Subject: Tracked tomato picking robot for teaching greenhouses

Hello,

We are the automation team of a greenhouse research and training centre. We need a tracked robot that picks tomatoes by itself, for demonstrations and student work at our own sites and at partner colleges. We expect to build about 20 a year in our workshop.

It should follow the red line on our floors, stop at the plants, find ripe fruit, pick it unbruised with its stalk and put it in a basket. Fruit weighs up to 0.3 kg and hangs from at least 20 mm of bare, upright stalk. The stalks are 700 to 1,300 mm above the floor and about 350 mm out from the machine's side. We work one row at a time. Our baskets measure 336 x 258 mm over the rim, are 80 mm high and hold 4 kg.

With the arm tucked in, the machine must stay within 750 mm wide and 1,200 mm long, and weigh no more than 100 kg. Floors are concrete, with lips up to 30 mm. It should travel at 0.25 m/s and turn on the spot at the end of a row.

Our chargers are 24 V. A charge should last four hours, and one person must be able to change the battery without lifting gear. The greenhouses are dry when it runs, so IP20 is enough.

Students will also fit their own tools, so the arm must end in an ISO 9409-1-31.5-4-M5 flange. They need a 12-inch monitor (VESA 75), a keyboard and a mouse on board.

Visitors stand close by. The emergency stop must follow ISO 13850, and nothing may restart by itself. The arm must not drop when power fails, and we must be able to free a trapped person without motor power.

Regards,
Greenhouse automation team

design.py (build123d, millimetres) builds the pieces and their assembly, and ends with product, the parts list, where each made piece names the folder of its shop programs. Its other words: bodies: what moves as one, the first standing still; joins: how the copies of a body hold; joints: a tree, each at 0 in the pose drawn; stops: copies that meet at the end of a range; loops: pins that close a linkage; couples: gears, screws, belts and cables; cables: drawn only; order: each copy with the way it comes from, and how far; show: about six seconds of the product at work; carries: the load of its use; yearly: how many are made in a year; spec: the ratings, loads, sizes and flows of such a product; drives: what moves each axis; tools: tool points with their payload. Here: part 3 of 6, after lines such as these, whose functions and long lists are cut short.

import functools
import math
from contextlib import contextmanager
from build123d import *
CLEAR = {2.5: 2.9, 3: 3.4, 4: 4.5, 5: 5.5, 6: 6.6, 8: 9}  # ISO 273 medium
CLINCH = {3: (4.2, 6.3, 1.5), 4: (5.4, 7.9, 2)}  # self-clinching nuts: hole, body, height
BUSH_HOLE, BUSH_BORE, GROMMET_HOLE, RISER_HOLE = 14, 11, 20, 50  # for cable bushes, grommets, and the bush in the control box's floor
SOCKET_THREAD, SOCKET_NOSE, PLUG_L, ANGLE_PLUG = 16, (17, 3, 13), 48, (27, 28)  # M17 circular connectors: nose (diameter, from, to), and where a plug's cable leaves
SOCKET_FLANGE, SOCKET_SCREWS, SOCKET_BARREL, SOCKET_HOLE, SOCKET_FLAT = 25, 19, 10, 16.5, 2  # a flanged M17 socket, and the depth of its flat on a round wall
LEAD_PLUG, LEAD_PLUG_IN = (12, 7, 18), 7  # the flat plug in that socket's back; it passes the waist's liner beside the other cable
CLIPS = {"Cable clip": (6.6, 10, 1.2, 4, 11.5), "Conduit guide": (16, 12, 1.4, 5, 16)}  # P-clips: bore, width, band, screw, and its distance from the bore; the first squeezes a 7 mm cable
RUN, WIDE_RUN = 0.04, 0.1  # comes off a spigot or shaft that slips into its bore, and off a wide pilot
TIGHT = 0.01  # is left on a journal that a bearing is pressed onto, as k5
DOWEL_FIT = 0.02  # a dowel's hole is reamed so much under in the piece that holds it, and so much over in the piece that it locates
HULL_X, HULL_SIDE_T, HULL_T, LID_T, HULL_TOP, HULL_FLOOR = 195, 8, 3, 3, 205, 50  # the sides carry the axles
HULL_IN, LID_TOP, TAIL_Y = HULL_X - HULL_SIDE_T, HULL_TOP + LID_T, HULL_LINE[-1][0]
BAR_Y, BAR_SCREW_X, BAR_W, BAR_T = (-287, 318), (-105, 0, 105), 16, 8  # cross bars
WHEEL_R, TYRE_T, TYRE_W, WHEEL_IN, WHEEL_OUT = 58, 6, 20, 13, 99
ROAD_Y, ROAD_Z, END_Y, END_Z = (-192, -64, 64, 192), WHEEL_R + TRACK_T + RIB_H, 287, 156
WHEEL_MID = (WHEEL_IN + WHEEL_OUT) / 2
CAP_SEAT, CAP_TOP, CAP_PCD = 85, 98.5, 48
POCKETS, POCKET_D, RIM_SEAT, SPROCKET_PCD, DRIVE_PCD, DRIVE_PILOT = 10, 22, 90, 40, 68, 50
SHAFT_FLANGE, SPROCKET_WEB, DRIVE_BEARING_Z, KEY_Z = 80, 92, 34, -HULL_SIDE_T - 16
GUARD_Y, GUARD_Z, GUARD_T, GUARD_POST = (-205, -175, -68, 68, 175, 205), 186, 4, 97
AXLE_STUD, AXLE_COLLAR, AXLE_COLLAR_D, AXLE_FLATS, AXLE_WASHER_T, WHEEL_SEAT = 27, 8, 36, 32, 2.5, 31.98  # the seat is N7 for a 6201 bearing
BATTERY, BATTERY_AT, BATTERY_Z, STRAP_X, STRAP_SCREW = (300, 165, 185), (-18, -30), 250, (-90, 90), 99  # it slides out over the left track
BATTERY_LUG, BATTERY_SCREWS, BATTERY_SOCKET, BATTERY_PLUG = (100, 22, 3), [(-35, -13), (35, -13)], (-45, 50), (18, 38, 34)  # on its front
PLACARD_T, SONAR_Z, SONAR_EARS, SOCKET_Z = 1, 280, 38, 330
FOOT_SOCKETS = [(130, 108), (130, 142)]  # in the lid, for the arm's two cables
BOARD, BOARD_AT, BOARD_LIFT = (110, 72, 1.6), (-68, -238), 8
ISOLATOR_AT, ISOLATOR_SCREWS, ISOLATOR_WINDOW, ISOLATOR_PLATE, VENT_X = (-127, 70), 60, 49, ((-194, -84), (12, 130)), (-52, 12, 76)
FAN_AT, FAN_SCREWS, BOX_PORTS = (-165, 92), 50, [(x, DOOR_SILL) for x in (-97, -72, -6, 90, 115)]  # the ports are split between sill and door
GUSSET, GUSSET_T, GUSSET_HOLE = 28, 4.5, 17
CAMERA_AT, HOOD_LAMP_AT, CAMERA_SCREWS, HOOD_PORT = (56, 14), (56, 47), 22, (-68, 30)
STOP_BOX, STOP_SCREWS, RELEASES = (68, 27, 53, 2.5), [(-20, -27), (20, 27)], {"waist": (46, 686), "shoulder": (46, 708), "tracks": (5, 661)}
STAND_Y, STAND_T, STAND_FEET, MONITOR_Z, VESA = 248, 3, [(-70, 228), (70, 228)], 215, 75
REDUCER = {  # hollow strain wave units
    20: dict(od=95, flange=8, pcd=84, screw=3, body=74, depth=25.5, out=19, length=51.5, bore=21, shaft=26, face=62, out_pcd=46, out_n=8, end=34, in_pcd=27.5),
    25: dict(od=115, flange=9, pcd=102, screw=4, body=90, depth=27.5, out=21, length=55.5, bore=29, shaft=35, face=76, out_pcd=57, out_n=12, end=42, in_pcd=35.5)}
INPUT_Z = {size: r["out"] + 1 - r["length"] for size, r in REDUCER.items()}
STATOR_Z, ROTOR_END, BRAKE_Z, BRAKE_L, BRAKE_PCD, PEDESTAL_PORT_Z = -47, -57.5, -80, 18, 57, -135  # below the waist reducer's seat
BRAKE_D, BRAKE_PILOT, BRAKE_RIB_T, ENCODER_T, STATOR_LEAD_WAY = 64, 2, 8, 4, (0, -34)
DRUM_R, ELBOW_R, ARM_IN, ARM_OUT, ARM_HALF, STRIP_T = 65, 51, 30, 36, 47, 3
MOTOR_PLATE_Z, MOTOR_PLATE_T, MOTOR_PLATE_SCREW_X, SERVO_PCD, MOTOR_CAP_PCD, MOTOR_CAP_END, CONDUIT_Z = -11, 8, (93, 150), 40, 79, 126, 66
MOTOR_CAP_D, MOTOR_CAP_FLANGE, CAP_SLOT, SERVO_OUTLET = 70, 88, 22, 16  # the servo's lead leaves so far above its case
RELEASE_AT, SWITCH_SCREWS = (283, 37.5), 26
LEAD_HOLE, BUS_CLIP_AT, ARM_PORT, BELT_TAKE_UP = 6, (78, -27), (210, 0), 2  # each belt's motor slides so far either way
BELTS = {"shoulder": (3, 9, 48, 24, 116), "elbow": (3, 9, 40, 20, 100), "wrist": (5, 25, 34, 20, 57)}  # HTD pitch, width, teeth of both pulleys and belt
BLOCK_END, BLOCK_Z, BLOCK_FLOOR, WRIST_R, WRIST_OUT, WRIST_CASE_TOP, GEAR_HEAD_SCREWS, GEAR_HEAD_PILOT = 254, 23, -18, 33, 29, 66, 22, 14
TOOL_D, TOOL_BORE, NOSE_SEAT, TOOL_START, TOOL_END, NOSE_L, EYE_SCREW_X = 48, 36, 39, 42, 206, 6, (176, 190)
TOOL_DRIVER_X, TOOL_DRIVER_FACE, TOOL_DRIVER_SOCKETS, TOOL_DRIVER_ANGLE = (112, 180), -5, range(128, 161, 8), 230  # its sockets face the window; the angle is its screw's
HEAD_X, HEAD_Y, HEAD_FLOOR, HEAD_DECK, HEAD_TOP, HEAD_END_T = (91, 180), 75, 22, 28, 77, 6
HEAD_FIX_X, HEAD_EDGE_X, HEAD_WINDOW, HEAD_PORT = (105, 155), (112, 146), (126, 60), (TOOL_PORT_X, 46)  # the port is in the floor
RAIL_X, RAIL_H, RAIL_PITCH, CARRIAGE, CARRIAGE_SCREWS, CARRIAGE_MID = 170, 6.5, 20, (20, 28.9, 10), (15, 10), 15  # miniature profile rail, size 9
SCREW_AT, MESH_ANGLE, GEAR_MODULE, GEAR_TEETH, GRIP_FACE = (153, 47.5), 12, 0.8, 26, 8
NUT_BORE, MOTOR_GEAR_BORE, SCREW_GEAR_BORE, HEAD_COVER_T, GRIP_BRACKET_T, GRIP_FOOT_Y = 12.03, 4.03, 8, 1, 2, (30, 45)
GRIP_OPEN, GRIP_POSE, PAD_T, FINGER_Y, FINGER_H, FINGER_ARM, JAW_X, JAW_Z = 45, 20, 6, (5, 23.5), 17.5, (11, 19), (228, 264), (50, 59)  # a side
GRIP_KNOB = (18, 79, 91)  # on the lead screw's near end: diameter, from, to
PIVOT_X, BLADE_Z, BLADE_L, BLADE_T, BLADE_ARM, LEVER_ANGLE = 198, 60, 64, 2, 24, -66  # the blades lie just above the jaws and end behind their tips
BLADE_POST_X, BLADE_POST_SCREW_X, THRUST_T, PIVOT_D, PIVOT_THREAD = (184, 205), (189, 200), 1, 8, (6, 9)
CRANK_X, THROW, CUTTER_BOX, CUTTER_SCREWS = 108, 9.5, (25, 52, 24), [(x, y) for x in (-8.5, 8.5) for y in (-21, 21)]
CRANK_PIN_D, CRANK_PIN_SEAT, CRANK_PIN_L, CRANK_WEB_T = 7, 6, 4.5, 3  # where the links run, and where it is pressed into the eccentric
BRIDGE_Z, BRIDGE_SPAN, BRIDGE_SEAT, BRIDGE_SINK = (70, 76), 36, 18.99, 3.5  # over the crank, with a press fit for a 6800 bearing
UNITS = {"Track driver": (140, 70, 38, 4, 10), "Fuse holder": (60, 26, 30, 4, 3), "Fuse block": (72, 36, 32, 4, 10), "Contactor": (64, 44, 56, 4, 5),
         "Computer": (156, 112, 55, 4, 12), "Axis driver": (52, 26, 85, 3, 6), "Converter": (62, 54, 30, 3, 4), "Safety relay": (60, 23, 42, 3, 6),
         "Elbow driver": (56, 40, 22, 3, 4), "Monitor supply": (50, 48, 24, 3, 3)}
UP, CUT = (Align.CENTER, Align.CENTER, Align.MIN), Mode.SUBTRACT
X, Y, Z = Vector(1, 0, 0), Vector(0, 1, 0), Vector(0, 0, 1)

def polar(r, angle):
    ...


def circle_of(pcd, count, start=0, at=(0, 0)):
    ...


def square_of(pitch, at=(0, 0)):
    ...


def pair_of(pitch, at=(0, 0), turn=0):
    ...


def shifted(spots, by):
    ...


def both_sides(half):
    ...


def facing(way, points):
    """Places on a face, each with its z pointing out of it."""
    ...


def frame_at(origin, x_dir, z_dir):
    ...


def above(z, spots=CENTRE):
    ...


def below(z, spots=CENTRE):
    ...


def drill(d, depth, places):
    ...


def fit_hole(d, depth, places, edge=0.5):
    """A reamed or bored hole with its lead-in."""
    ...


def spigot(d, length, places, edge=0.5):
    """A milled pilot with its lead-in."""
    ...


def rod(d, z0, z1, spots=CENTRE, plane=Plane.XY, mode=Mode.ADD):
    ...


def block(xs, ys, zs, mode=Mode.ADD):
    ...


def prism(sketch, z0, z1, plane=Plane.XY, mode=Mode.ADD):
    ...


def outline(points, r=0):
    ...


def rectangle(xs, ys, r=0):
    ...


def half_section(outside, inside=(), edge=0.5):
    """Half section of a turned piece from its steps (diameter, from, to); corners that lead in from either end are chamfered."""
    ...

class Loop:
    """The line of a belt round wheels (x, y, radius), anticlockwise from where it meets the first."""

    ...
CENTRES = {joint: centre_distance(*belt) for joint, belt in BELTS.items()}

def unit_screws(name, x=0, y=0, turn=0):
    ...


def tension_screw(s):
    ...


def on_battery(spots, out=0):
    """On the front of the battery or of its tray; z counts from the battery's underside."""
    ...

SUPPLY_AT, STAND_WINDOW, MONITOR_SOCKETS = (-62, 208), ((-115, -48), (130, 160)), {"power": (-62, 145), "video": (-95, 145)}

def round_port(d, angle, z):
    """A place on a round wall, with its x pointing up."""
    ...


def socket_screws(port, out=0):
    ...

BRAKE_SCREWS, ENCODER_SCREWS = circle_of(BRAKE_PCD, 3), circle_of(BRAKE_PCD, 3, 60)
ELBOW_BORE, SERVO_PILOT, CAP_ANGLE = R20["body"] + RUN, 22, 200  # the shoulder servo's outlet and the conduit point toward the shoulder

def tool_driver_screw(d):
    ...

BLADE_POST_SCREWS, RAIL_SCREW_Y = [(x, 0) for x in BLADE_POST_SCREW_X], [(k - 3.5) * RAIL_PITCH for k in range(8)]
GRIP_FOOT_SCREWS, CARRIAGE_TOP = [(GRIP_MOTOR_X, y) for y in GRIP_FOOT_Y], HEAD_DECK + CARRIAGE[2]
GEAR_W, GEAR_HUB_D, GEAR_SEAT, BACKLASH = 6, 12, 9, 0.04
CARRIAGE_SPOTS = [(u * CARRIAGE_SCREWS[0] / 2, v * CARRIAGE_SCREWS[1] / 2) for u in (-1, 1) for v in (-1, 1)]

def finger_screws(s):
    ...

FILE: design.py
def make_near_finger():
    """Nut holder, arm and jaw in one, which grips the stalk; x forward, y up, z outward from the tool's middle, as closed. The arm dips under the blades' pins."""
    (c0, c1), (j0, j1), (low, high) = FINGER_Y, JAW_X, JAW_Z
    x0, x1, bottom, top, dip = SCREW_AT[0] - 8, RAIL_X + 11.5, CARRIAGE_TOP, CARRIAGE_TOP + FINGER_H, high - 7
    with BuildPart() as p:
        with BuildSketch(Plane.XY.offset(c0)) as s:
            Polygon((x0, bottom), (x1, bottom), (x1 + 8, dip - 11), (j0 - 16, dip - 11), (j0 - 2, low), (j1, low), (j1, high), (j0 - 4, high), (j0 - 14, dip), (x1 + 6, dip), (x1, top),
                    (x0, top), align=None)
            fillet(s.vertices().filter_by_position(Axis.X, x1 + 1, j0 - 1), 8)
        extrude(amount=c1 - c0)
        block((x1, j0), (bottom, high), (c0, FINGER_ARM[0]), CUT)  # room for the blades' post
        block((j0, j1), (low, high), (c0, PAD_T), CUT)  # seat of the pad
        block((x1, j1), (bottom, high), (FINGER_ARM[1], c1), CUT)
        fit_hole(NUT_BORE, c1 - c0, below(c0, [SCREW_AT]))
        drill(CLEAR[3], FINGER_H, finger_screws(1))
    return p.part


def make_far_finger():
    return mirror(make_near_finger(), Plane.XY)


def make_finger_pad():
    with BuildPart() as p:
        prism(rectangle((JAW_X[0] + 1, JAW_X[1]), JAW_Z, 4), 0, PAD_T)
    return p.part


BLADE_W, BEVEL, EDGE_START, OVERLAP, LEVER_END = 7, 30, 22, 1, polar(BLADE_ARM, LEVER_ANGLE)


def make_moving_blade():
    """Two of them lie flat side (z = 0) to flat side. The cutting edge lies just past y = 0, so that the closed blades overlap."""
    with BuildPart() as p:
        with BuildSketch():
            Polygon((0, -BLADE_W), (BLADE_L - 14, -BLADE_W), (BLADE_L, -3.5), (BLADE_L, OVERLAP), (0, OVERLAP), align=None)
            Circle(9)
            add(Loop([(0, 0, 7), (*LEVER_END, 4.5)]).face())
        extrude(amount=BLADE_T)
        prism(outline([(OVERLAP, 0), (OVERLAP, BLADE_T), (OVERLAP - BLADE_T / math.tan(math.radians(BEVEL)), BLADE_T)]), EDGE_START, BLADE_L, Plane.YZ, CUT)
        drill(PIVOT_D, BLADE_T, above(BLADE_T))
        drill(3, BLADE_T, above(BLADE_T, [LEVER_END]))
    return p.part


LINK_START, LINK_END = (CRANK_X + THROW, 0), shifted([LEVER_END], (PIVOT_X, 0))[0]  # with the blades shut
LINK_L, CUTTER_TOP = math.dist(LINK_START, LINK_END), HEAD_DECK + CUTTER_BOX[2]
ECCENTRIC_D, ECCENTRIC_Z = 2 * THROW + CRANK_PIN_SEAT + 5, (CUTTER_TOP + 1, BLADE_Z + BLADE_T)


def make_cutter_link():
    with BuildPart() as p:
        prism(Loop([(0, 0, CRANK_PIN_D / 2 + 2), (LINK_L, 0, 4.5)]).face(), 0, BLADE_T)
        drill(CRANK_PIN_D, BLADE_T, above(BLADE_T))
        drill(4, BLADE_T, above(BLADE_T, [(LINK_L, 0)]))
    return p.part


def make_eccentric():
    """The crank's lower web, on the gearmotor's flatted shaft."""
    low, high = ECCENTRIC_Z
    with BuildPart() as p:
        revolve(half_section([(ECCENTRIC_D, low, high)], [(6, low, high)], 0.3), Axis.Z)
        fit_hole(CRANK_PIN_SEAT, high - low, above(high, [(THROW, 0)]), 0.2)
        drill(4, ECCENTRIC_D / 2, facing(-X, [(-ECCENTRIC_D / 2, 0, (low + high) / 2)]))
    return p.part


def make_crank_pin():
    """Pin, upper web and journal in one. It is pressed through both links into the eccentric, with a mandrel in the two 6 mm bores to keep them in line."""
    (low, seat), (under, _), (journal, _, wide) = ECCENTRIC_Z, BRIDGE_Z, BEARINGS["6800"]
    web = seat + CRANK_PIN_L
    with BuildPart() as p:
        prism(Loop([(0, 0, 8), (THROW, 0, 5.5)]).face(), web, web + CRANK_WEB_T)
        rod(CRANK_PIN_D - RUN, seat, web, [(THROW, 0)])
        spigot(CRANK_PIN_SEAT + DOWEL_FIT, seat - low - 0.5, below(seat, [(THROW, 0)]), 0.3)
        rod(journal + 2, web + CRANK_WEB_T, under)
        spigot(journal + TIGHT, wide, above(under), 0.3)
        drill(6, under + wide - web, above(under + wide))
    return p.part


def make_crank_bridge():
    """Stands on the gearbox and holds the crank's outboard bearing, which finds its journal before the screws are tightened.
    With the blades jammed the pin bears 830 N: 525 N go into this bearing, and the pin bends with 175 MPa at most and the gearmotor's shaft with 45."""
    (wide, long, _), (under, top), (_, d, deep) = CUTTER_BOX, BRIDGE_Z, BEARINGS["6800"]
    with BuildPart() as p:
        prism(rectangle((-wide / 2, wide / 2), (-long / 2, long / 2), 2), CUTTER_TOP, top)
        block((-wide, wide), (-BRIDGE_SPAN / 2, BRIDGE_SPAN / 2), (CUTTER_TOP, under), CUT)
        fit_hole(BRIDGE_SEAT, deep, below(under), 0.3)
        drill(d - 2, top - under, above(top))
        drill(CLEAR[3], top - CUTTER_TOP, above(top, CUTTER_SCREWS))
        drill(6, BRIDGE_SINK, above(top, CUTTER_SCREWS))
    return p.part


# ---------------------------------------------------------------- standard and bought parts, to their outside sizes
CAP_HEAD = {2.5: (4.5, 2), 3: (5.5, 2.5), 4: (7, 3), 5: (8.5, 4), 6: (10, 5), 8: (13, 6)}  # head and key
BUTTON_HEAD = {2.5: (4.7, 1.5), 3: (5.7, 2), 4: (7.6, 2.5), 5: (9.5, 3), 6: (10.5, 4), 8: (14, 5)}
BEARINGS = {"6201": (12, 32, 10), "6204": (20, 47, 14), "6805": (25, 37, 7), "698": (8, 19, 6), "6800": (10, 19, 5), "F6901": (12, 24, 6)}


def hexagon(af):
    return outline(circle_of(af / math.cos(math.pi / 6), 6))


def make_screw(kind, m, length):
    tip = [(m / 2, 0.12 * m - length), (0.38 * m, -length), (0, -length)]
    d, key = (CAP_HEAD if kind == "ISO4762" else BUTTON_HEAD)[m]
    top = {"ISO4762": m, "ISO7380": 0.55 * m}.get(kind, 0)
    head = {"ISO4762": [(d / 2 - 0.1 * m, top), (d / 2, 0.9 * m), (d / 2, 0), (m / 2, 0)], "ISO10642": [(1.12 * m, 0), (m / 2, -0.62 * m)], "ISO4026": [(m / 2, 0)],
            "ISO7380": [(0.38 * m, top), (0.36 * d, 0.38 * m), (d / 2, 0.08 * m), (d / 2, 0), (m / 2, 0)]}[kind]
    with BuildPart() as p:
        revolve(Plane.XZ * outline([(0, top), *head, *tip]), Axis.Z)
        prism(hexagon(m / 2 if kind == "ISO4026" else key), top - 0.45 * m, top, mode=CUT)
    return p.part


def make_nut(m, af, high, collar=0):
    with BuildPart() as p:
        prism(hexagon(af), 0, high)
        if collar:
            rod(0.9 * af, high, high + collar)
        Hole(m / 2)
    return p.part


def make_turned(outside, inside=(), edge=0.3):
    with BuildPart() as p:
        revolve(half_section(outside, inside, edge), Axis.Z)
    return p.part


def make_sleeve(d, bore, length):
    return make_turned([(d, 0, length)], [(bore, 0, length)] if bore else ())


def make_bearing_ring(code, outer):
    bore, d, wide = BEARINGS[code]
    part = bore + 0.32 * (d - bore)
    if not outer:
        return make_turned([(part, 0, wide)], [(bore, 0, wide)])
    return make_turned([(d + 2.5, 0, 1.5), (d, 1.5, wide)] if code[0] == "F" else [(d, 0, wide)], [(part + 0.5, 0, wide)])


def make_circlip(inside, outside, t):
    with BuildPart() as p:
        with BuildSketch():
            Circle(outside / 2)
            Circle(inside / 2, mode=CUT)
            Rectangle(0.2 * inside, outside, align=(Align.CENTER, Align.MAX), mode=CUT)
        extrude(amount=t)
    return p.part


def make_key():
    with BuildPart() as p:
        with BuildSketch():
            SlotOverall(20, 6)
        extrude(amount=6)
    return p.part


def make_standoff():
    """M3 male and female."""
    with BuildPart() as p:
        prism(hexagon(5.5), 0, BOARD_LIFT)
        rod(3, -6, 0)
        drill(3, 6, above(BOARD_LIFT))
    return p.part


def make_slot_nut(size):
    long, wide, t, bevel, neck = {20: (10, 5.8, 3.1, 1, 1.3), 30: (16, 7.8, 4.2, 1.8, 1.6)}[size]
    with BuildPart() as p:
        prism(outline(both_sides([(long / 2 - bevel, -t), (long / 2, bevel - t), (long / 2, 0), (wide / 2, 0), (wide / 2, neck)])), -wide / 2, wide / 2, Plane.YZ)
        Hole(2.5)
    return p.part


def make_gusset():
    with BuildPart() as p:
        prism(outline([(0, 0), (GUSSET, 0), (GUSSET, GUSSET_T), (GUSSET_T, GUSSET), (0, GUSSET)]), -10, 10, Plane.XZ)
        block((GUSSET_T, GUSSET), (-7.5, 7.5), (GUSSET_T, GUSSET), CUT)
        drill(CLEAR[5], GUSSET_T, above(GUSSET_T, [(GUSSET_HOLE, 0)]) + facing(X, [(GUSSET_T, 0, GUSSET_HOLE)]))
    return p.part


def make_grommet(t, slit=False):
    with BuildPart() as p:
        revolve(half_section([(21.5, -t - 2, -t), (GROMMET_HOLE, -t, 0), (24, 0, 2)], [(15, -t - 2, 2)]), Axis.Z)
        if slit:
            block((-0.1, 0.1), (-13, 0), (-t - 2, 2), CUT)
    return p.part


def make_clip(name):
    """A P-clip as screwed shut; the cable runs along y."""
    bore, wide, t, m, reach = CLIPS[name]
    with BuildPart() as p:
        with BuildSketch(Plane.XZ):
            add(rectangle((0, reach + wide / 2), (0, 2 * t)))
            with Locations((0, bore / 2 + t)):
                Circle(bore / 2 + t)
                Circle(bore / 2, mode=CUT)
        extrude(amount=wide / 2, both=True)
        drill(CLEAR[m], 2 * t, above(2 * t, [(reach, 0)]))
    return p.part


def make_cable_tie(band):
    """Round an outline, with its lock on the +y side."""
    with BuildPart() as p:
        with BuildSketch():
            add(band)
            offset(amount=1)
            with Locations((0, band.bounding_box().max.Y + 2.5)):
                Rectangle(5, 5)
            add(band, mode=CUT)
        extrude(amount=4)
    return p.part


def socket_nose(place):
    """Threaded M17 x 1 outside, with a keyed well for the plug's contacts."""
    d, start, end = SOCKET_NOSE
    with Locations(place * Pos(0, 0, start)):
        Cylinder(d / 2, end - start, align=UP)
    drill(12, 8, [place * Pos(0, 0, end)])
    with Locations(place * Pos(6, 0, end - 8)):
        Box(2, 2, 7, align=UP)


def make_socket():
    with BuildPart() as p:
        rod(SOCKET_THREAD, -SOCKET_BARREL, 0)
        prism(hexagon(19), 0, SOCKET_NOSE[1])
        socket_nose(Pos())
    return p.part


def make_flanged_socket():
    """Its flange sets the key's angle; the lead is plugged into its back before it is screwed on."""
    with BuildPart() as p:
        with BuildSketch():
            RectangleRounded(SOCKET_FLANGE, SOCKET_FLANGE, 2)
        extrude(amount=SOCKET_NOSE[1])
        rod(SOCKET_THREAD, -SOCKET_BARREL, 0)
        socket_nose(Pos())
        drill(CLEAR[2.5], SOCKET_NOSE[1], socket_screws(Pos(), SOCKET_NOSE[1]))
        with Locations((0, 0, -SOCKET_BARREL)):
            Box(*LEAD_PLUG[:2], LEAD_PLUG_IN, align=UP, mode=CUT)
    return p.part


def make_lead_plug():
    wide, high, long = LEAD_PLUG
    with BuildPart() as p:
        Box(wide + 0.04, high + 0.04, long, align=UP)
        chamfer(p.faces().sort_by(Axis.Z)[0].edges(), 0.5)
    return p.part


def make_straight_plug():
    d, start, end = SOCKET_NOSE
    return make_turned([(21, start, 36), (18, 36, PLUG_L)], [(d, start, end), (0, end, PLUG_L)], 0.5)


def make_angle_plug():
    """Its cable leaves along +x."""
    (d, start, end), (high, reach) = SOCKET_NOSE, ANGLE_PLUG
    with BuildPart() as p:
        revolve(half_section([(21, start, end + 3), (19, end + 3, high + 9.5)], [(d, start, end), (0, end, high + 9.5)]), Axis.Z)
        rod(17, 0, reach, [(0, high)], Plane.YZ)
    return p.part


def lead_sockets(places):
    """Wells for the small keyed plugs of a unit's leads."""
    with Locations(*places):
        Box(7, 5, 6, mode=CUT)


def make_clinch_nut(m):
    hole, body, high = CLINCH[m]
    return make_turned([(hole, -0.9, 0), (body, 0, high)], [(m, -0.9, high)], 0.1)


def make_reducer_housing(size):
    r = REDUCER[size]
    with BuildPart() as p:
        revolve(half_section([(r["body"], -r["depth"], 0), (r["od"], 0, r["flange"]), (r["body"], r["flange"], r["out"] - 1)],
                             [(r["shaft"] + 0.5, -r["depth"], 2), (r["face"] + 0.5, 2, r["out"] - 1)]), Axis.Z)
        drill(r["screw"] + 0.5, r["flange"], above(r["flange"], circle_of(r["pcd"], 12)))
    return p.part


def make_reducer_output(size):
    r = REDUCER[size]
    with BuildPart() as p:
        revolve(half_section([(r["face"], 2.3, r["out"])], [(r["shaft"] + 0.5, 2.3, r["out"])], 0.3), Axis.Z)
        drill(4, 6, above(r["out"], circle_of(r["out_pcd"], r["out_n"])))
    return p.part


def make_reducer_input(size):
    r, end = REDUCER[size], INPUT_Z[size]
    with BuildPart() as p:
        revolve(half_section([(r["end"], end, -r["depth"] - 0.4), (r["shaft"], -r["depth"] - 0.4, r["out"] + 1)], [(r["bore"], end, r["out"] + 1)], 0.3), Axis.Z)
        drill(3, 4.5, below(end, circle_of(r["in_pcd"], 6)))
    return p.part


BRAKE_SOCKET, ENCODER_SOCKET = [Rot(0, 0, turn) * below(0, [(0, -BRAKE_PCD / 2)])[0] for turn in (0, 60)]

def make_encoder_head():
    """Its gap lets the brake's plug by."""
    with BuildPart() as p:
        revolve(half_section([(BRAKE_D, 0, ENCODER_T)], [(50, 0, ENCODER_T)], 0.3), Axis.Z)
        block((-5, 5), (-BRAKE_D, 0), (0, ENCODER_T), CUT)
        drill(CLEAR[3], ENCODER_T, below(0, ENCODER_SCREWS))
        lead_sockets([ENCODER_SOCKET])
    return p.part


def make_waist_brake():
    with BuildPart() as p:
        revolve(half_section([(BRAKE_D - RUN, 0, BRAKE_L)], [(48.5, 0, BRAKE_L)]), Axis.Z)
        drill(CLEAR[3], BRAKE_L, below(0, BRAKE_SCREWS))
        drill(3, 8, below(0, ENCODER_SCREWS))
        lead_sockets([BRAKE_SOCKET])
    return p.part


def make_stator():
    return make_turned([(66, -5, 0), (70 - RUN, 0, 10), (66, 10, 15)], [(51, -5, 15)])


TOOL_DRIVER_SCREW = tool_driver_screw(TOOL_BORE - 0.1)
SHOULDER_OUTLET = round_port(60, 0, MOTOR_PLATE_Z + MOTOR_PLATE_T - CONDUIT_Z)
ELBOW_SOCKET, WRIST_SOCKETS = round_port(60, 180, -40), facing(-X, [(-118, y, -BLOCK_Z) for y in (-6, 6)])
TRACK_SOCKET = Plane(origin=(38, 0, -139), x_dir=Z, z_dir=X).location


def servo(length):
    """Face on z = 0, body below; a groove and a step part motor, brake and encoder."""
    a, b = -0.85 * length, -0.55 * length
    revolve(half_section([(56, -length, a), (60, a, b - 1), (58, b - 1, b), (60, b, 0), (SERVO_PILOT, 0, 2)], [(0, -length, -40), (10.1, -40, 2)]), Axis.Z)
    drill(4, 8, above(0, circle_of(SERVO_PCD, 4, 45)))


def make_shoulder_servo():
    """Its lead leaves by a terminal box and a conduit gland, which stand proud of the case."""
    with BuildPart() as p:
        servo(120)
        prism(rectangle((-11, CONDUIT_Z - ARM_OUT - 1), (-10, 10), 5), -3, 6, Plane(SHOULDER_OUTLET))
        rod(17, 6, SERVO_OUTLET, plane=Plane(SHOULDER_OUTLET))
    return p.part


def make_elbow_servo():
    with BuildPart() as p:
        servo(55)
        lead_sockets([ELBOW_SOCKET])
    return p.part


def make_flatted_shaft(d, start, flat, end, journal=0):
    """A motor's shaft with a flat from there to its end; beyond that an 8 mm journal."""
    with BuildPart() as p:
        revolve(half_section([(d, start, end)] + [(8, end, journal)] * bool(journal), edge=0.3), Axis.Z)
        block((0.4 * d, d), (-d, d), (flat, end), CUT)
    return p.part


def make_wrist_motor():
    """Its bevel head lies under z = 0 and is screwed from behind; motor, planetary stages and driver run along -x."""
    back = BLOCK_FLOOR - BLOCK_Z
    with BuildPart() as p:
        prism(rectangle((-16, 16), (-16, 16), 3), back, -0.5)
        rod(31, -118, -15, [(0, -BLOCK_Z)], Plane.YZ)
        rod(GEAR_HEAD_PILOT, -0.5, 2)
        drill(10.1, 32, above(2))
        drill(4, 10, below(back, square_of(GEAR_HEAD_SCREWS)))
        lead_sockets(WRIST_SOCKETS + facing(X, [(16, 0, -BLOCK_Z - 8)]))
    return p.part


def make_track_motor():
    with BuildPart() as p:
        revolve(half_section([(70, -150, -132), (76, -132, -72), (80, -72, 0), (DRIVE_PILOT, 0, 1.2)], [(0, -150, -36), (40.1, -36, -10), (32.1, -10, 1.2)]), Axis.Z)
        drill(5, 12, above(0, circle_of(DRIVE_PCD, 4, 45)))
        with Locations(TRACK_SOCKET * Pos(0, 0, SOCKET_NOSE[1] - 10)):
            Box(20, 22, 10, align=UP)
        socket_nose(TRACK_SOCKET)
    return p.part


def make_track_motor_output():
    with BuildPart() as p:
        revolve(half_section([(40, -35.9, -10.1), (32, -10.1, 1.2)], [(0, -35.9, -30), (18, -30, 1.2)]), Axis.Z)
        block((0, 11.8), (-3, 3), (-30, 1.2), CUT)
    return p.part


def pulley_size(joint, teeth):
    """Radius over the teeth, and length."""
    pitch, wide = BELTS[joint][:2]
    return teeth * pitch / math.tau - 0.127 * pitch, wide + (4 if joint == "shoulder" else 2)


def set_screw_place(joint, r, turn=0):
    return [Rot(0, 0, turn) * facing(X, [(r, 0, pulley_size(joint, 0)[1] / 2)])[0]]


def make_pulley(joint, teeth, bore=10 + RUN, flat=0, bolts=None):
    """An HTD pulley, with a flatted bore and a set screw, or drilled for a reducer's input. Only the motor's has flanges, so that the belt slides onto the other."""
    (pitch, wide), (r, long) = BELTS[joint][:2], pulley_size(joint, teeth)
    rim = (long - wide) / 2 - 0.2
    with BuildPart() as p:
        with BuildSketch():
            Circle(r)
            with PolarLocations(r - 0.1 * pitch, teeth):
                Circle(0.34 * pitch, mode=CUT)
        extrude(amount=long)
        if teeth == BELTS[joint][3]:
            rod(2 * r + 4, 0, rim)
            rod(2 * r + 4, long - rim, long)
        if bolts:
            rod(bolts["bore"] - RUN, -3, 0)
            drill(bolts["bore"], 4, above(long))
            drill(CLEAR[3], long, above(long, circle_of(bolts["in_pcd"], 6)))
        else:
            with BuildSketch(Plane.XY.rotated((0, 0, flat))):
                Circle(bore / 2)
                with Locations((0.9 * bore, 0)):
                    Rectangle(bore, bore, mode=CUT)
            extrude(amount=long, mode=CUT)
            drill(3, r, set_screw_place(joint, r, flat))
    return p.part


def make_belt(joint):
    """The large pulley at the origin, the small one toward +x."""
    pitch, wide, big, small, teeth = BELTS[joint]
    loop = Loop([(0, 0, big * pitch / math.tau), (CENTRES[joint], 0, small * pitch / math.tau)])
    first, step = loop.wraps[0] * loop.wheels[0][2] / 2, loop.length / teeth
    inside = [loop.at(first + (k + u) * step, -depth * pitch) for k in range(teeth) for u, depth in ((-0.31, 0.12), (-0.14, 0.48), (0.14, 0.48), (0.31, 0.12))]
    with BuildPart() as p:
        prism(loop.face(0.27 * pitch), -wide / 2, wide / 2)
        prism(outline(inside), -wide / 2, wide / 2, mode=CUT)
    return p.part


def make_grip_motor():
    with BuildPart() as p:
        revolve(half_section([(21, -54, -22), (22, -22, 0), (12, 0, 2)], [(0, -54, -10), (4.1, -10, 2)], 0.3), Axis.Z)
        drill(2.5, 4, above(0, circle_of(17, 4, 45)))
        lead_sockets([round_port(21, 180, GRIP_FACE - HEAD_PORT[1])])
    return p.part


def rail_section(play=0):
    half = [(4.5, 0), (4.5, 2.9), (3.7, 3.8), (3.7, 4.4), (4.5, 5.2), (4.5, RAIL_H + play)]
    return outline(both_sides(shifted(half, (play, 0))))


def make_rail():
    """Along y."""
    with BuildPart() as p:
        prism(rail_section(), -HEAD_Y, HEAD_Y, Plane.XZ)
        with Locations(*above(RAIL_H, [(0, y) for y in RAIL_SCREW_Y])):
            CounterBoreHole(1.75, 3, 3.5)
    return p.part


def make_carriage():
    wide, long, high = CARRIAGE
    with BuildPart() as p:
        block((-wide / 2, wide / 2), (5 - long / 2, long / 2 - 5), (2, high))
        block((0.3 - wide / 2, wide / 2 - 0.3), (-long / 2, long / 2), (2, high - 0.4))
        prism(rail_section(0.15), -long, long, Plane.XZ, CUT)
        drill(3, 3, above(high, CARRIAGE_SPOTS))
    return p.part


def make_tool_driver():
    """A potted board that slides along the near side of the tool's tube; z runs along the tube."""
    with BuildPart() as p:
        revolve(half_section([(TOOL_BORE - 0.1, *TOOL_DRIVER_X)]), Axis.Z)
        split(bisect_by=Plane.YZ.offset(TOOL_DRIVER_FACE), keep=Keep.BOTTOM)
        drill(3, 6, TOOL_DRIVER_SCREW)
        lead_sockets([frame_at((TOOL_DRIVER_FACE, 0, x), Y, X) for x in TOOL_DRIVER_SOCKETS])
    return p.part


def make_lead_screw():
    """Tr8 x 2, left and right, with a seat for the gear and a journal at each end."""
    inside = HEAD_Y - HEAD_END_T - 1.1
    with BuildPart() as p:
        revolve(half_section([(5 - RUN, 0.5 - HEAD_Y, -inside), (8, -inside, -3), (GEAR_SEAT, -3, 3), (8, 3, inside), (5 - RUN, inside, GRIP_KNOB[2] - 0.5)], edge=0.3), Axis.Z)
        block((4, 5), (-3, 3), (-3, 3), CUT)
        block((2, 5), (-3, 3), GRIP_KNOB[1:], CUT)  # flat for the knob
    return p.part


def make_cutter_motor():
    """The worm box stands on z = 0, with its motor toward -y."""
    wide, long, high = CUTTER_BOX
    with BuildPart() as p:
        Box(*CUTTER_BOX, align=UP)
        rod(high - 1, long / 2, long / 2 + 40, [(0, high / 2)], Plane.XZ)
        drill(6.1, 18, above(high))
        drill(CLEAR[3], high, above(high, CUTTER_SCREWS))
        lead_sockets(facing(Y, [(HEAD_PORT[0] - CRANK_X + 3, long / 2, 15)]))
    return p.part


def make_shoulder_screw(m, d, grip, thread):
    with BuildPart() as p:
        revolve(half_section([(m, -thread, 0), (d - RUN, 0, grip), (d + 4, grip, grip + 2.2)], edge=0.2), Axis.Z)
        prism(hexagon(d / 2), grip + 0.5, grip + 2.2, mode=CUT)
    return p.part


def make_tool_camera():
    """Saddled under the tool's tube, z as in the head."""
    with BuildPart() as p:
        block((EYE_SCREW_X[0] - 5, TOOL_END - 2), (-8, 8), (-TOOL_D / 2 - 10, -TOOL_D / 2 + 1))
        rod(TOOL_D, 0, TOOL_END, plane=Plane.YZ, mode=CUT)
        rod(7, TOOL_END - 2, TOOL_END + 2, [(0, -TOOL_D / 2 - 6)], Plane.YZ)
        drill(CLEAR[3], 12, below(-TOOL_D / 2 - 10, [(x, 0) for x in EYE_SCREW_X]))
    return p.part


def make_switch():
    """A push button, sunk 4 mm in a guard collar; its tail is a sleeve that takes the lead through the plate."""
    with BuildPart() as p:
        prism(rectangle((-17, 17), (-9, 9), 2), 0, 8)
        rod(17, 8, 13)
        drill(14, 5, above(13))
        rod(11, 8, 9)
        rod(LEAD_HOLE - 0.2, -7, 0)
        drill(CLEAR[3], 8, above(8, pair_of(SWITCH_SCREWS)))
    return p.part


# reset button and selector, to their data sheets; the panel's face is z = 0
RESET_BARREL = 16  # barrel thread, major diameter
RESET_HEAD = 18  # head diameter
RESET_HEAD_H = 2  # head height
RESET_BUTTON = 12  # button diameter
RESET_RAISE = 0.3  # how far the button stands above the head
RESET_TRAVEL = 2.5  # button travel
RESET_THREAD_L = 15  # threaded length behind the panel's front
RESET_DEPTH = 26  # depth behind the panel's front, without the tabs
RESET_TABS = [[-4.0, 0], [0, 0], [4.0, 0], [0, -4.0], [0, 4.0]]  # tabs' places, x and y
RESET_TAB_L = 7  # tab length
RESET_NUT = 18  # nut across flats
RESET_PANEL = 2  # panel thickness for which the nut is drawn
RESET_RING = [14.4]  # diameter of the light ring, on lit sizes


def make_reset_body():
    with BuildPart() as body:
        with Locations((0, 0, RESET_HEAD_H / 2)):
            Cylinder(RESET_HEAD / 2, RESET_HEAD_H)
        chamfer(body.edges().sort_by(Axis.Z)[-1], 0.8)
        with Locations((0, 0, -RESET_THREAD_L / 2)):
            Cylinder(RESET_BARREL / 2, RESET_THREAD_L)
        with Locations((0, 0, -RESET_DEPTH / 2)):
            Cylinder(RESET_BARREL / 2 - 1, RESET_DEPTH)  # plastic switch block
        with Locations(*[(x, y, -RESET_DEPTH - RESET_TAB_L / 2) for x, y in RESET_TABS]):
            Box(0.5, 2.2 if RESET_BARREL < 14 else 2.8, RESET_TAB_L)
        with Locations(*[Location((x, y, -RESET_DEPTH - RESET_TAB_L + 2), (0, 90, 0)) for x, y in RESET_TABS]):
            Cylinder(0.6, 1, mode=Mode.SUBTRACT)
        for ring in RESET_RING:  # light ring round the button
            with Locations((0, 0, RESET_HEAD_H)):
                Cylinder(ring / 2, 0.5, mode=Mode.SUBTRACT)
        with Locations((0, 0, RESET_HEAD_H - 2.6 - RESET_TRAVEL)):
            Cylinder(RESET_BUTTON / 2 + 0.1, 9, align=(Align.CENTER, Align.CENTER, Align.MIN), mode=Mode.SUBTRACT)
    return body.part


def make_reset_button():
    with BuildPart() as button:
        with Locations((0, 0, RESET_HEAD_H - 2.5)):
            Cylinder(RESET_BUTTON / 2, 2.5 + RESET_RAISE, align=(Align.CENTER, Align.CENTER, Align.MIN))
        fillet(button.edges().sort_by(Axis.Z)[-1], 0.25)
    return button.part


def make_reset_nut():
    with BuildPart() as nut:
        with BuildSketch(Plane.XY.offset(-RESET_PANEL)):
            RegularPolygon(RESET_NUT / 2, 6, major_radius=False)
            Circle(RESET_BARREL / 2 + 0.04, mode=Mode.SUBTRACT)
        extrude(amount=-3)
    return nut.part


SELECTOR_BEZEL = 30  # bezel diameter
SELECTOR_RIM = 9  # bezel height above the panel
SELECTOR_FACE = 19  # diameter of the turning part in the bezel
SELECTOR_TALL = 22  # highest point above the panel
SELECTOR_DRAWN = 45
SELECTOR_PANEL = 2  # panel thickness that the nut is drawn for
SELECTOR_BLOCKS = 2  # contact blocks, side by side
SELECTOR_DEPTH = 45  # depth behind the panel's front, without wires


def make_selector_head():
    with BuildPart() as head:
        with Locations((0, 0, SELECTOR_RIM / 2)):
            Cylinder(SELECTOR_BEZEL / 2, SELECTOR_RIM)
        chamfer(head.edges().group_by(Axis.Z)[-1], 1.5)
        revolve(half_section([(20, -16, -14.5), (19, -14.5, -13.4), (20, -13.4, -12), (22, -12, 1)], edge=0.3), Axis.Z)  # M22 barrel through the panel, and a lip for the contacts
        with Locations((0, 11.5, -0.4 * SELECTOR_PANEL)):
            Box(3, 2.4, 0.8 * SELECTOR_PANEL)  # lug that sits in the hole's notch
        with Locations((0, 0, SELECTOR_RIM / 2 + 1)):
            Cylinder(SELECTOR_FACE / 2 + 0.15, SELECTOR_RIM - 2, mode=Mode.SUBTRACT)  # pocket for the turning part
        with Locations((0, 0, -9)):
            Cylinder(8, 14, mode=Mode.SUBTRACT)
    return head.part


def make_selector_nut():
    with BuildPart() as nut:
        with Locations((0, 0, -SELECTOR_PANEL - 2.5)):
            Cylinder(14.3, 5)
            Cylinder(11, 5, mode=Mode.SUBTRACT)
            with PolarLocations(14.6, 12):
                Cylinder(1.2, 5, mode=Mode.SUBTRACT)  # grips for the ring spanner
    return nut.part


def make_selector_knob():
    with BuildPart() as knob:
        with Locations((0, 0, SELECTOR_RIM / 2 + 1.75)):
            Cylinder(SELECTOR_FACE / 2, SELECTOR_RIM - 0.5)
        chamfer(knob.edges().group_by(Axis.Z)[-1], 0.6)
        with BuildSketch(Plane.XY.offset(SELECTOR_RIM + 0.5)):
            SlotOverall(26, 7, rotation=90)  # the grip
        extrude(amount=SELECTOR_TALL - SELECTOR_RIM - 0.5)
        with Locations((0, 7, SELECTOR_TALL)):
            Box(1.2, 10, 1, mode=Mode.SUBTRACT)  # line that shows its position
    return knob.part.rotate(Axis.Z, SELECTOR_DRAWN)


def make_selector_contacts():
    deep = SELECTOR_DEPTH - 20
    with BuildPart() as block:
        with Locations((0, 0, -16)):
            Box(30, 34, 8)  # carrier, whose rib snaps behind the barrel's lip
        with Locations((0, 0, -14)):
            Cylinder(9.6, 4, mode=Mode.SUBTRACT)
        with Locations((0, 0, -12.75), (0, 0, -15.25)):
            Cylinder(10.05, 1.5, mode=Mode.SUBTRACT)
        with Locations((0, 0, -20 - deep / 2)):
            with GridLocations(20, 1, SELECTOR_BLOCKS, 1):
                Box(9.8, 40, deep)
        with Locations((0, 0, -SELECTOR_DEPTH)):
            with GridLocations(20, 30, SELECTOR_BLOCKS, 2):
                Cylinder(3.3, 8, mode=Mode.SUBTRACT)
        with Locations((0, 0, -SELECTOR_DEPTH + 3)):
            with GridLocations(20, 30, SELECTOR_BLOCKS, 2):
                Cylinder(2.9, 2)  # terminal screws
                with Locations((0, 0, -1)):
                    Box(5, 0.8, 1.2, mode=Mode.SUBTRACT)
        with Locations((0, 0, -SELECTOR_DEPTH + 8)):
            with GridLocations(20, 40, SELECTOR_BLOCKS, 2):
                Box(5, 8, 4, mode=Mode.SUBTRACT)  # wire entries
    return block.part


def make_unit(name, tapped_back=()):
    """A boxed electrical unit with a row of sockets on top, and two ears or threads in its back."""
    long, wide, high, m, sockets = UNITS[name]
    with BuildPart() as p:
        prism(rectangle((-long / 2, long / 2), (-wide / 2, wide / 2), 2), 0, high)
        if tapped_back:
            drill(m, 8, below(0, tapped_back))
        else:
            block((-long / 2 - 10, long / 2 + 10), (-10, 10), (0, 2))
            drill(CLEAR[m], 2, above(2, unit_screws(name)))
        with Locations((0, 0, high)):
            with GridLocations(long / (sockets + 0.5), 1, sockets, 1):
                Box(0.6 * long / sockets, 8, 8, mode=CUT)
    return p.part


BATTERY_PLUG_IN, BATTERY_POLES = 14, (9, -9)


def make_battery():
    """Its front has a handle, a socket, and a lug that is screwed to the tray."""
    front, (wide, drop, t) = BATTERY[0] / 2, BATTERY_LUG
    with BuildPart() as p:
        with BuildSketch():
            RectangleRounded(*BATTERY[:2], 8)
        extrude(amount=BATTERY[2])
        block((front, front + t), (-wide / 2, wide / 2), (-drop, drop))
        drill(CLEAR[4], t, on_battery(BATTERY_SCREWS, t))
        prism(rectangle((front - 12, front + 48), (-68, 68), 12), 115, 135)
        prism(rectangle((front, front + 38), (-58, 58), 4), 115, 135, mode=CUT)
        with Locations(*on_battery([BATTERY_SOCKET], -BATTERY_PLUG_IN)):
            Box(*BATTERY_PLUG, align=UP, mode=CUT)
    return p.part


def make_battery_plug():
    wide, high, long = BATTERY_PLUG
    with BuildPart() as p:
        Box(wide + 0.04, high + 0.04, long, align=UP)
        chamfer(p.faces().sort_by(Axis.Z)[0].edges(), 1)
        drill(9, long, above(long, [(0, y) for y in BATTERY_POLES]))
    return p.part


def make_panel_unit(face_d, face_h, depth=20):
    """A sonar, sounder or socket: a round face on an oval flange, and a barrel behind the panel."""
    with BuildPart() as p:
        with BuildSketch():
            SlotOverall(SONAR_EARS + 8, 12)
            Circle(17)
        extrude(amount=2)
        rod(face_d, 2, face_h)
        rod(23.5, -depth, 0)
        drill(face_d - 4, 2, above(face_h))
        drill(CLEAR[3], 2, above(2, pair_of(SONAR_EARS)))
    return p.part


def make_spot_lamp():
    with BuildPart() as p:
        revolve(half_section([(38, 0, 10), (52, 10, 34)], [(0, 0, 30), (36, 30, 34)], 2), Axis.Z)
        drill(3, 6, below(0, pair_of(CAMERA_SCREWS)))
    return p.part


def make_spot_lamp_lens():
    with BuildPart() as p:
        with BuildSketch(Plane.XZ):
            with BuildLine():
                Polyline((18, 34), (18, 30), (0, 30), (0, 42))
                RadiusArc((0, 42), (18, 34), 24.25)
            make_face()
        revolve(axis=Axis.Z)
    return p.part


def make_camera(long, lens_d, lens_l, wide=29):
    """A camera or lamp that looks along +x, with two M3 in its foot."""
    with BuildPart() as p:
        prism(rectangle((-wide / 2, wide / 2), (0, wide), 2), -long / 2, long / 2, Plane.YZ)
        rod(lens_d, long / 2, long / 2 + lens_l, [(0, wide / 2)], Plane.YZ)
        drill(lens_d - 5, 2, facing(X, [(long / 2 + lens_l, 0, wide / 2)]))
        lead_sockets(facing(-X, [(-long / 2, 0, 18)]))
        drill(3, 6, below(0, pair_of(CAMERA_SCREWS)))
    return p.part


def make_line_camera():
    """Looks down at the floor ahead of the hull."""
    with BuildPart() as p:
        prism(rectangle((-24, 24), (-15, 15), 4), 0, 34)
        rod(18, 15, 29, [(0, 20)], Plane.XZ)
        lead_sockets(facing(Y, [(0, 15, 14)]))
        drill(3, 6, below(0, pair_of(CAMERA_SCREWS)))
    return p.part


def make_isolator():
    with BuildPart() as p:
        prism(rectangle((-35, 35), (-35, 35), 4), 0, 6)
        prism(rectangle((-24, 24), (-24, 24), 2), -48, 0)
        drill(8.1, 20, above(6))
        prism(rectangle((-32, -26), (15, 24), 1), 5, 6, mode=CUT)  # window of the position flag
        drill(CLEAR[3], 6, above(6, square_of(ISOLATOR_SCREWS)))
    return p.part


def make_isolator_knob():
    with BuildPart() as p:
        revolve(half_section([(8, -13, 6.2), (62, 6.2, 22)], [(0, -13, 17), (50, 17, 22)], 1.5), Axis.Z)
        prism(outline([(-7, 26), (-4, -31), (4, -31), (7, 26)], 3), 17, 36)
    return p.part


STOP_ENTRY = [frame_at((0, -STOP_BOX[0] / 2, STOP_BOX[1] / 2), X, -Y)]


def stop_box_half(z0, z1, hollow):
    side, wall = STOP_BOX[0] / 2, STOP_BOX[3]
    prism(rectangle((-side, side), (-side, side), 5), z0, z1)
    prism(rectangle((wall - side, side - wall), (wall - side, side - wall), 3), *hollow, mode=CUT)


def make_stop_base():
    side, high, _, wall = STOP_BOX
    with BuildPart() as p:
        stop_box_half(0, high, (wall, high))
        block((-13, 13), (1 - side / 2, 9 - side / 2), (1, high))
        drill(20, 9, STOP_ENTRY)
        drill(CLEAR[4], wall, above(wall, STOP_SCREWS))
    return p.part


def make_stop_lid():
    side, low, high, wall = STOP_BOX
    with BuildPart() as p:
        stop_box_half(low, high, (low, high - wall))
        fillet(p.edges().group_by(Axis.Z)[-1], 2)
        drill(22, wall, above(high))
        drill(6, 1.5, above(high, square_of(side - 13)))
    return p.part


def make_stop_button():
    seat = STOP_BOX[2]
    with BuildPart() as p:
        revolve(half_section([(22, seat - 10, seat), (29.5, seat, seat + 11), (18, seat + 11, seat + 20)], edge=1), Axis.Z)
        rod(40, seat + 20, seat + 39)
        fillet(p.edges().group_by(Axis.Z)[-1], 9)
    return p.part


def make_gland():
    with BuildPart() as p:
        revolve(half_section([(20, -8, 0), (22, 0, 26)]), Axis.Z)
        for z0, z1 in ((0, 4), (10, 22)):
            prism(hexagon(24), z0, z1)
        drill(7.2, 34, above(26))
    return p.part


def make_fan():
    with BuildPart() as p:
        prism(rectangle((-30, 30), (-30, 30), 4), 0, 15)
        drill(57, 15, above(15))
        rod(24, 0, 14)
        with PolarLocations(20, 4):
            Box(18, 3, 2, align=UP)
        with Locations((0, 0, 8)):
            with PolarLocations(19, 7):
                Box(17, 12, 1, rotation=(35, 0, 0))
        drill(4, 15, above(15, square_of(FAN_SCREWS)))
    return p.part


def make_monitor():
    """Its back, with VESA 75 and the sockets for 12 V and HDMI, on z = 0."""
    with BuildPart() as p:
        prism(rectangle((-145, 145), (-115, 115), 6), 3, 36)
        rod(12, 0, 3, square_of(VESA))
        block((-128, 128), (-97, 97), (34, 36), CUT)
        drill(4, 8, below(0, square_of(VESA)))
        power, video = below(3, [(x, MONITOR_Z - z) for x, z in MONITOR_SOCKETS.values()])
        drill(6, 9, [power])
        with Locations(video):
            Box(14, 4.6, 18, mode=CUT)
    return p.part


def make_keyboard():
    with BuildPart() as p:
        with BuildSketch():
            RectangleRounded(415, 125, 8)
        extrude(amount=11)
        chamfer(p.faces().sort_by(Axis.Z)[-1].edges(), 2)
        with BuildSketch(Plane.XY.offset(11)):
            for x, columns in ((-60, 14), (104, 3), (170, 3)):
                with Locations((x, 0)):
                    with GridLocations(19, 19, columns, 6):
                        Rectangle(15, 15)
        extrude(amount=4)
    return p.part


def make_mouse():
    with BuildPart() as p:
        with BuildSketch():
            SlotOverall(110, 60)
        extrude(amount=34)
        fillet(p.faces().sort_by(Axis.Z)[-1].edges(), 24)
    return p.part


BASKET, BASKET_RIM, BASKET_DEEP = (336, 258), 12, 68


def make_basket():
    """Hangs by its rim; z = 0 is the rim's underside."""
    long, wide = BASKET
    level = lambda inset, z, r: Plane.XY.offset(z) * rectangle((inset - long / 2, long / 2 - inset), (inset - wide / 2, wide / 2 - inset), r)
    with BuildPart() as p:
        extrude(level(0, 0, 28), amount=BASKET_RIM, dir=Z)
        fillet(p.faces().sort_by(Axis.Z)[-1].edges(), 5)
        loft([level(30, -BASKET_DEEP, 18), level(12, 0, 18)], ruled=True)
        loft([level(31.5, 2 - BASKET_DEEP, 16), level(11, BASKET_RIM, 16)], ruled=True, mode=CUT)
        for plane, columns in ((Plane.XZ, 19), (Plane.YZ, 13)):
            with BuildSketch(plane):
                with Locations((0, -32)):
                    with GridLocations(12.5, 11, columns, 5):
                        Rectangle(8, 6)
            extrude(amount=long, both=True, mode=CUT)
    return p.part


# ---------------------------------------------------------------- layout: where each copy lies, what it moves with, and the order of assembly
PLACES, BODIES, JOINS, ORDER, JOINTS, SCREWS = {}, {"base": []}, [], [], [], {}
HERE = Location()
SCOPE = [(HERE, "base", ORDER)]  # frame, body, and the list of steps that is being filled
SCREW_KINDS = {"Cap": "ISO4762", "Button": "ISO7380", "Countersunk": "ISO10642", "Set": "ISO4026"}


def listed(vector):
    return [round(c, 6) + 0 for c in vector]


def point(frame, *at):
    return listed((frame * Pos(*at)).position)


def heading(frame, way=Z):
    return listed((frame * Pos(way)).position - frame.position)


def approach(way, travel):
    """A way in: a direction, a list of moves, or a word for what is formed in place."""
    frame = SCOPE[-1][0]
    if isinstance(way, str):
        return {"in_place": way}
    if isinstance(way, list):
        return {"path": [heading(frame, move) for move in way]}
    return {"from": heading(frame, way), "travel": travel}


@contextmanager
def within(frame=HERE, body=None):
    outer, outer_body, steps = SCOPE[-1]
    SCOPE.append((outer * frame, body or outer_body, steps))
    yield
    SCOPE.pop()


@contextmanager
def bench(name, way=Z, travel=300):
    """What is put inside is built aside, and then goes in as one."""
    frame, body, steps = SCOPE[-1]
    SCOPE.append((frame, body, []))
    yield
    steps += [{"group": name, "steps": SCOPE.pop()[2]}, {"put": ["@" + name], **approach(way, travel)}]


def copy_of(piece, place, body=None):
    PLACES.setdefault(piece, []).append(SCOPE[-1][0] * place)
    name = f"{piece}-{len(PLACES[piece])}"
    BODIES.setdefault(body or SCOPE[-1][1], []).append(name)
    return name


def put(piece, places=HERE, way=None, travel=60, **joins):
    """Puts copies in, each along its own z unless a way is given; press="Deck-1" and the like join them. Gives the last copy's name."""
    steps, last, name = SCOPE[-1][2], None, None
    for place in places if isinstance(places, list) else [places]:
        name, step = copy_of(piece, place), approach(Vector(heading(place)) if way is None else way, travel)
        if step != last:
            steps.append({"put": [], **step})
        steps[-1]["put"].append(name)
        last = step
        JOINS.extend([name, other, how] for how, others in joins.items() for other in (others if isinstance(others, list) else [others]))
    return name


def unit(parts, place=HERE, way=Z, travel=60):
    """The parts (piece, body, and a turn of its own) of one bought unit, in one step."""
    names = [copy_of(piece, place * Rot(0, 0, *turn or [0]), body) for piece, body, *turn in parts]
    SCOPE[-1][2].append({"put": names, **approach(way, travel)})
    return names


def screws(kind, m, length, places, way=None):
    piece = f"{kind} screw M{m}x{length}"
    SCREWS[piece] = {"bought": f"{SCREW_KINDS[kind]} M{m}x{length}"} | ({"finish": "zinc steel"} if kind == "Button" else {})
    return put(piece, places, way, length + 2)


def dowels(d, length, faces, deep, **joins):
    """Sunk so deep under places on a face."""
    piece = f"Dowel {d}x{length}"
    SCREWS[piece] = {"bought": f"ISO2338 {d}x{length}"}
    put(piece, [face * Pos(0, 0, -deep) for face in faces], travel=length + 2, **joins)


def plug_in(kind, place):
    put(f"{kind} plug", place, travel=40)


def flanged_socket(port, name):
    """Its lead is drawn out through the hole and plugged in outside."""
    with within(port):
        with bench(f"{name} socket", Z, 30):
            put("Lead plug", below(LEAD_PLUG_IN - SOCKET_BARREL), travel=20, press=put("Flanged socket"))
        screws("Cap", 2.5, 8, socket_screws(HERE, SOCKET_NOSE[1]))


def clip(name, place, length):
    _, _, t, m, reach = CLIPS[name]
    put(name, place, travel=20)
    screws("Button", m, length, place * Pos(reach, 0, 2 * t))


def clinch_nuts(m, places, sheet):
    put(f"Clinch nut M{m}", places, travel=6, press=sheet)


def bearing(code, place, way, seat, inner_body, shaft=None, fit="press"):
    rings = unit([(f"Bearing {code} outer ring", None), (f"Bearing {code} inner ring", inner_body)], place, way)
    JOINS.extend([ring, other, how] for ring, other, how in zip(rings, (seat, shaft), ("press", fit)) if other)


def hinge(name, on, moves, place=HERE, **more):
    frame = SCOPE[-1][0] * place
    JOINTS.append({"name": name, "type": "hinge", "on": on, "moves": moves, "at": point(frame, 0, 0, 0), "axis": heading(frame), **more})


def side_view(x):
    """For a plate that is drawn in (y, z), with its underside at x."""
    return Plane.YZ.offset(x).location


def copies(piece, part):
    return [place * part for place in PLACES[piece]]


SIDES = {"left": 1, "right": -1}
WHEELS = {f"road wheel {k + 1}": (y, ROAD_Z) for k, y in enumerate(ROAD_Y)} | {"idler": (END_Y, END_Z)}
ALONG_X = Rot(0, 90, 0)  # lays a turned piece along its link


def build_hull():
    belly = put("Hull belly")
    sides = [put("Hull side", side_view(x), X * s, weld=belly) for x, s in ((HULL_IN, 1), (-HULL_X, -1))]
    put("Cross bar", above(HULL_TOP - BAR_T, [(0, y) for y in BAR_Y]), weld=sides)


def build_drive(side, s):
    sprocket, z = f"{side} sprocket", DRIVE_BEARING_Z
    hinge(f"{side} track", "base", sprocket)
    motor, turn = Pos(0, 0, -HULL_SIDE_T), 90 - 90 * s
    unit([("Track gearmotor", None, turn), ("Track gearmotor output", sprocket)], motor, [-Z * 8, X * s * 70, Y * 200])
    plug_in("Straight", motor * Rot(0, 0, turn) * TRACK_SOCKET)
    with bench(f"{side} sprocket shaft", Z, 100):
        housing = put("Bearing housing")
        for k in range(2):
            bearing("6204", Pos(0, 0, z + 14 * k), Z, None, sprocket, f"Sprocket shaft-{(3 - s) // 2}")
        put("Bore circlip 47", Pos(0, 0, z + 28), snap=housing)
        with within(body=sprocket):
            shaft = put("Sprocket shaft", travel=130)
            put("Shaft circlip 20", Pos(0, 0, z - 1.2), -Z, 80, snap=shaft)
            put("Key", frame_at((5.5, 0, KEY_Z), Z, X), travel=10)
    screws("Cap", 5, 25, above(7, circle_of(DRIVE_PCD, 4, 45)))
    with within(body=sprocket):
        with bench(sprocket, Z, 110):
            put("Sprocket rim", Pos(0, 0, WHEEL_IN), -Z, press=put("Sprocket"))
        screws("Button", 6, 20, above(SPROCKET_WEB, circle_of(SPROCKET_PCD, 4, 45)))


def build_wheel(name):
    hinge(name, "base", name)
    axle = put("Stub axle")
    if not name.endswith("idler"):
        put("Axle washer", below(-HULL_SIDE_T), travel=30)
        put("Axle nut", below(-HULL_SIDE_T - AXLE_WASHER_T), travel=30)
    with within(body=name), bench(name, Z, 100):
        wheel = put("Wheel")
        put("Tyre", above(WHEEL_OUT - TYRE_W) + below(WHEEL_IN + TYRE_W), glue=wheel)
        for z in (WHEEL_MID - 10, WHEEL_MID):
            bearing("6201", Pos(0, 0, z), Z, wheel, "base")
    put("Shaft circlip 12", Pos(0, 0, WHEEL_MID + 10), snap=axle)
    with within(body=name):
        put("Hub cap")
        screws("Countersunk", 4, 20, above(CAP_TOP, circle_of(CAP_PCD, 3, 90)))


def build_running_gear(side, s):
    axle = lambda y, z: frame_at((s * HULL_X, y, z), Y * s, X * s)
    with within(axle(-END_Y, END_Z)):
        build_drive(side, s)
    put("Tension block", frame_at((s * HULL_IN, END_Y, END_Z), Y, X * -s), [X * -s * 20, -Y * 40, Z * 100])
    for wheel, at in WHEELS.items():
        with within(axle(*at)):
            build_wheel(f"{side} {wheel}")
    # The endless track is laid over sprocket and road wheels, and levered over the idler last: slid in, that frees 30 mm, and the lugs need 24 to pass its rim
    put("Track", side_view(s * (HULL_X + WHEEL_MID)), "wound")
    put("Tension washer", tension_screw(s), travel=10)  # it bears on the edge of the hull's side
    screws("Button", 6, 40, tension_screw(s)[0] * Pos(0, 0, 3))  # it is drawn only to the track's pull of 600 N; then the axle is tightened
    posts = [axle(y, GUARD_Z) for y in GUARD_Y]
    put("Guard post", posts, travel=110)
    screws("Cap", 6, 20, [post * below(-HULL_SIDE_T)[0] for post in posts])
    put("Guard rail", side_view(s * (HULL_X + GUARD_POST + GUARD_T / 2) - GUARD_T / 2), X * s)
    screws("Button", 6, 16, [post * Pos(0, 0, GUARD_POST + GUARD_T) for post in posts])


def panel_unit(piece, place):
    put(piece, place, travel=30)
    screws("Button", 3, 6, [place * spot for spot in above(2, pair_of(SONAR_EARS))])


def boxed_unit(name, z, x, y, turn, way=Z):
    put(name, Pos(x, y, z) * Rot(0, 0, turn), way, 300)
    screws("Button", UNITS[name][3], 2 * UNITS[name][3], above(z + 2, unit_screws(name, x, y, turn)))


BATTERY_SEAT, FOOT_PLUGS = Pos(*BATTERY_AT, BATTERY_Z), [place * Rot(0, 0, 180) for place in above(LID_TOP, FOOT_SOCKETS)]
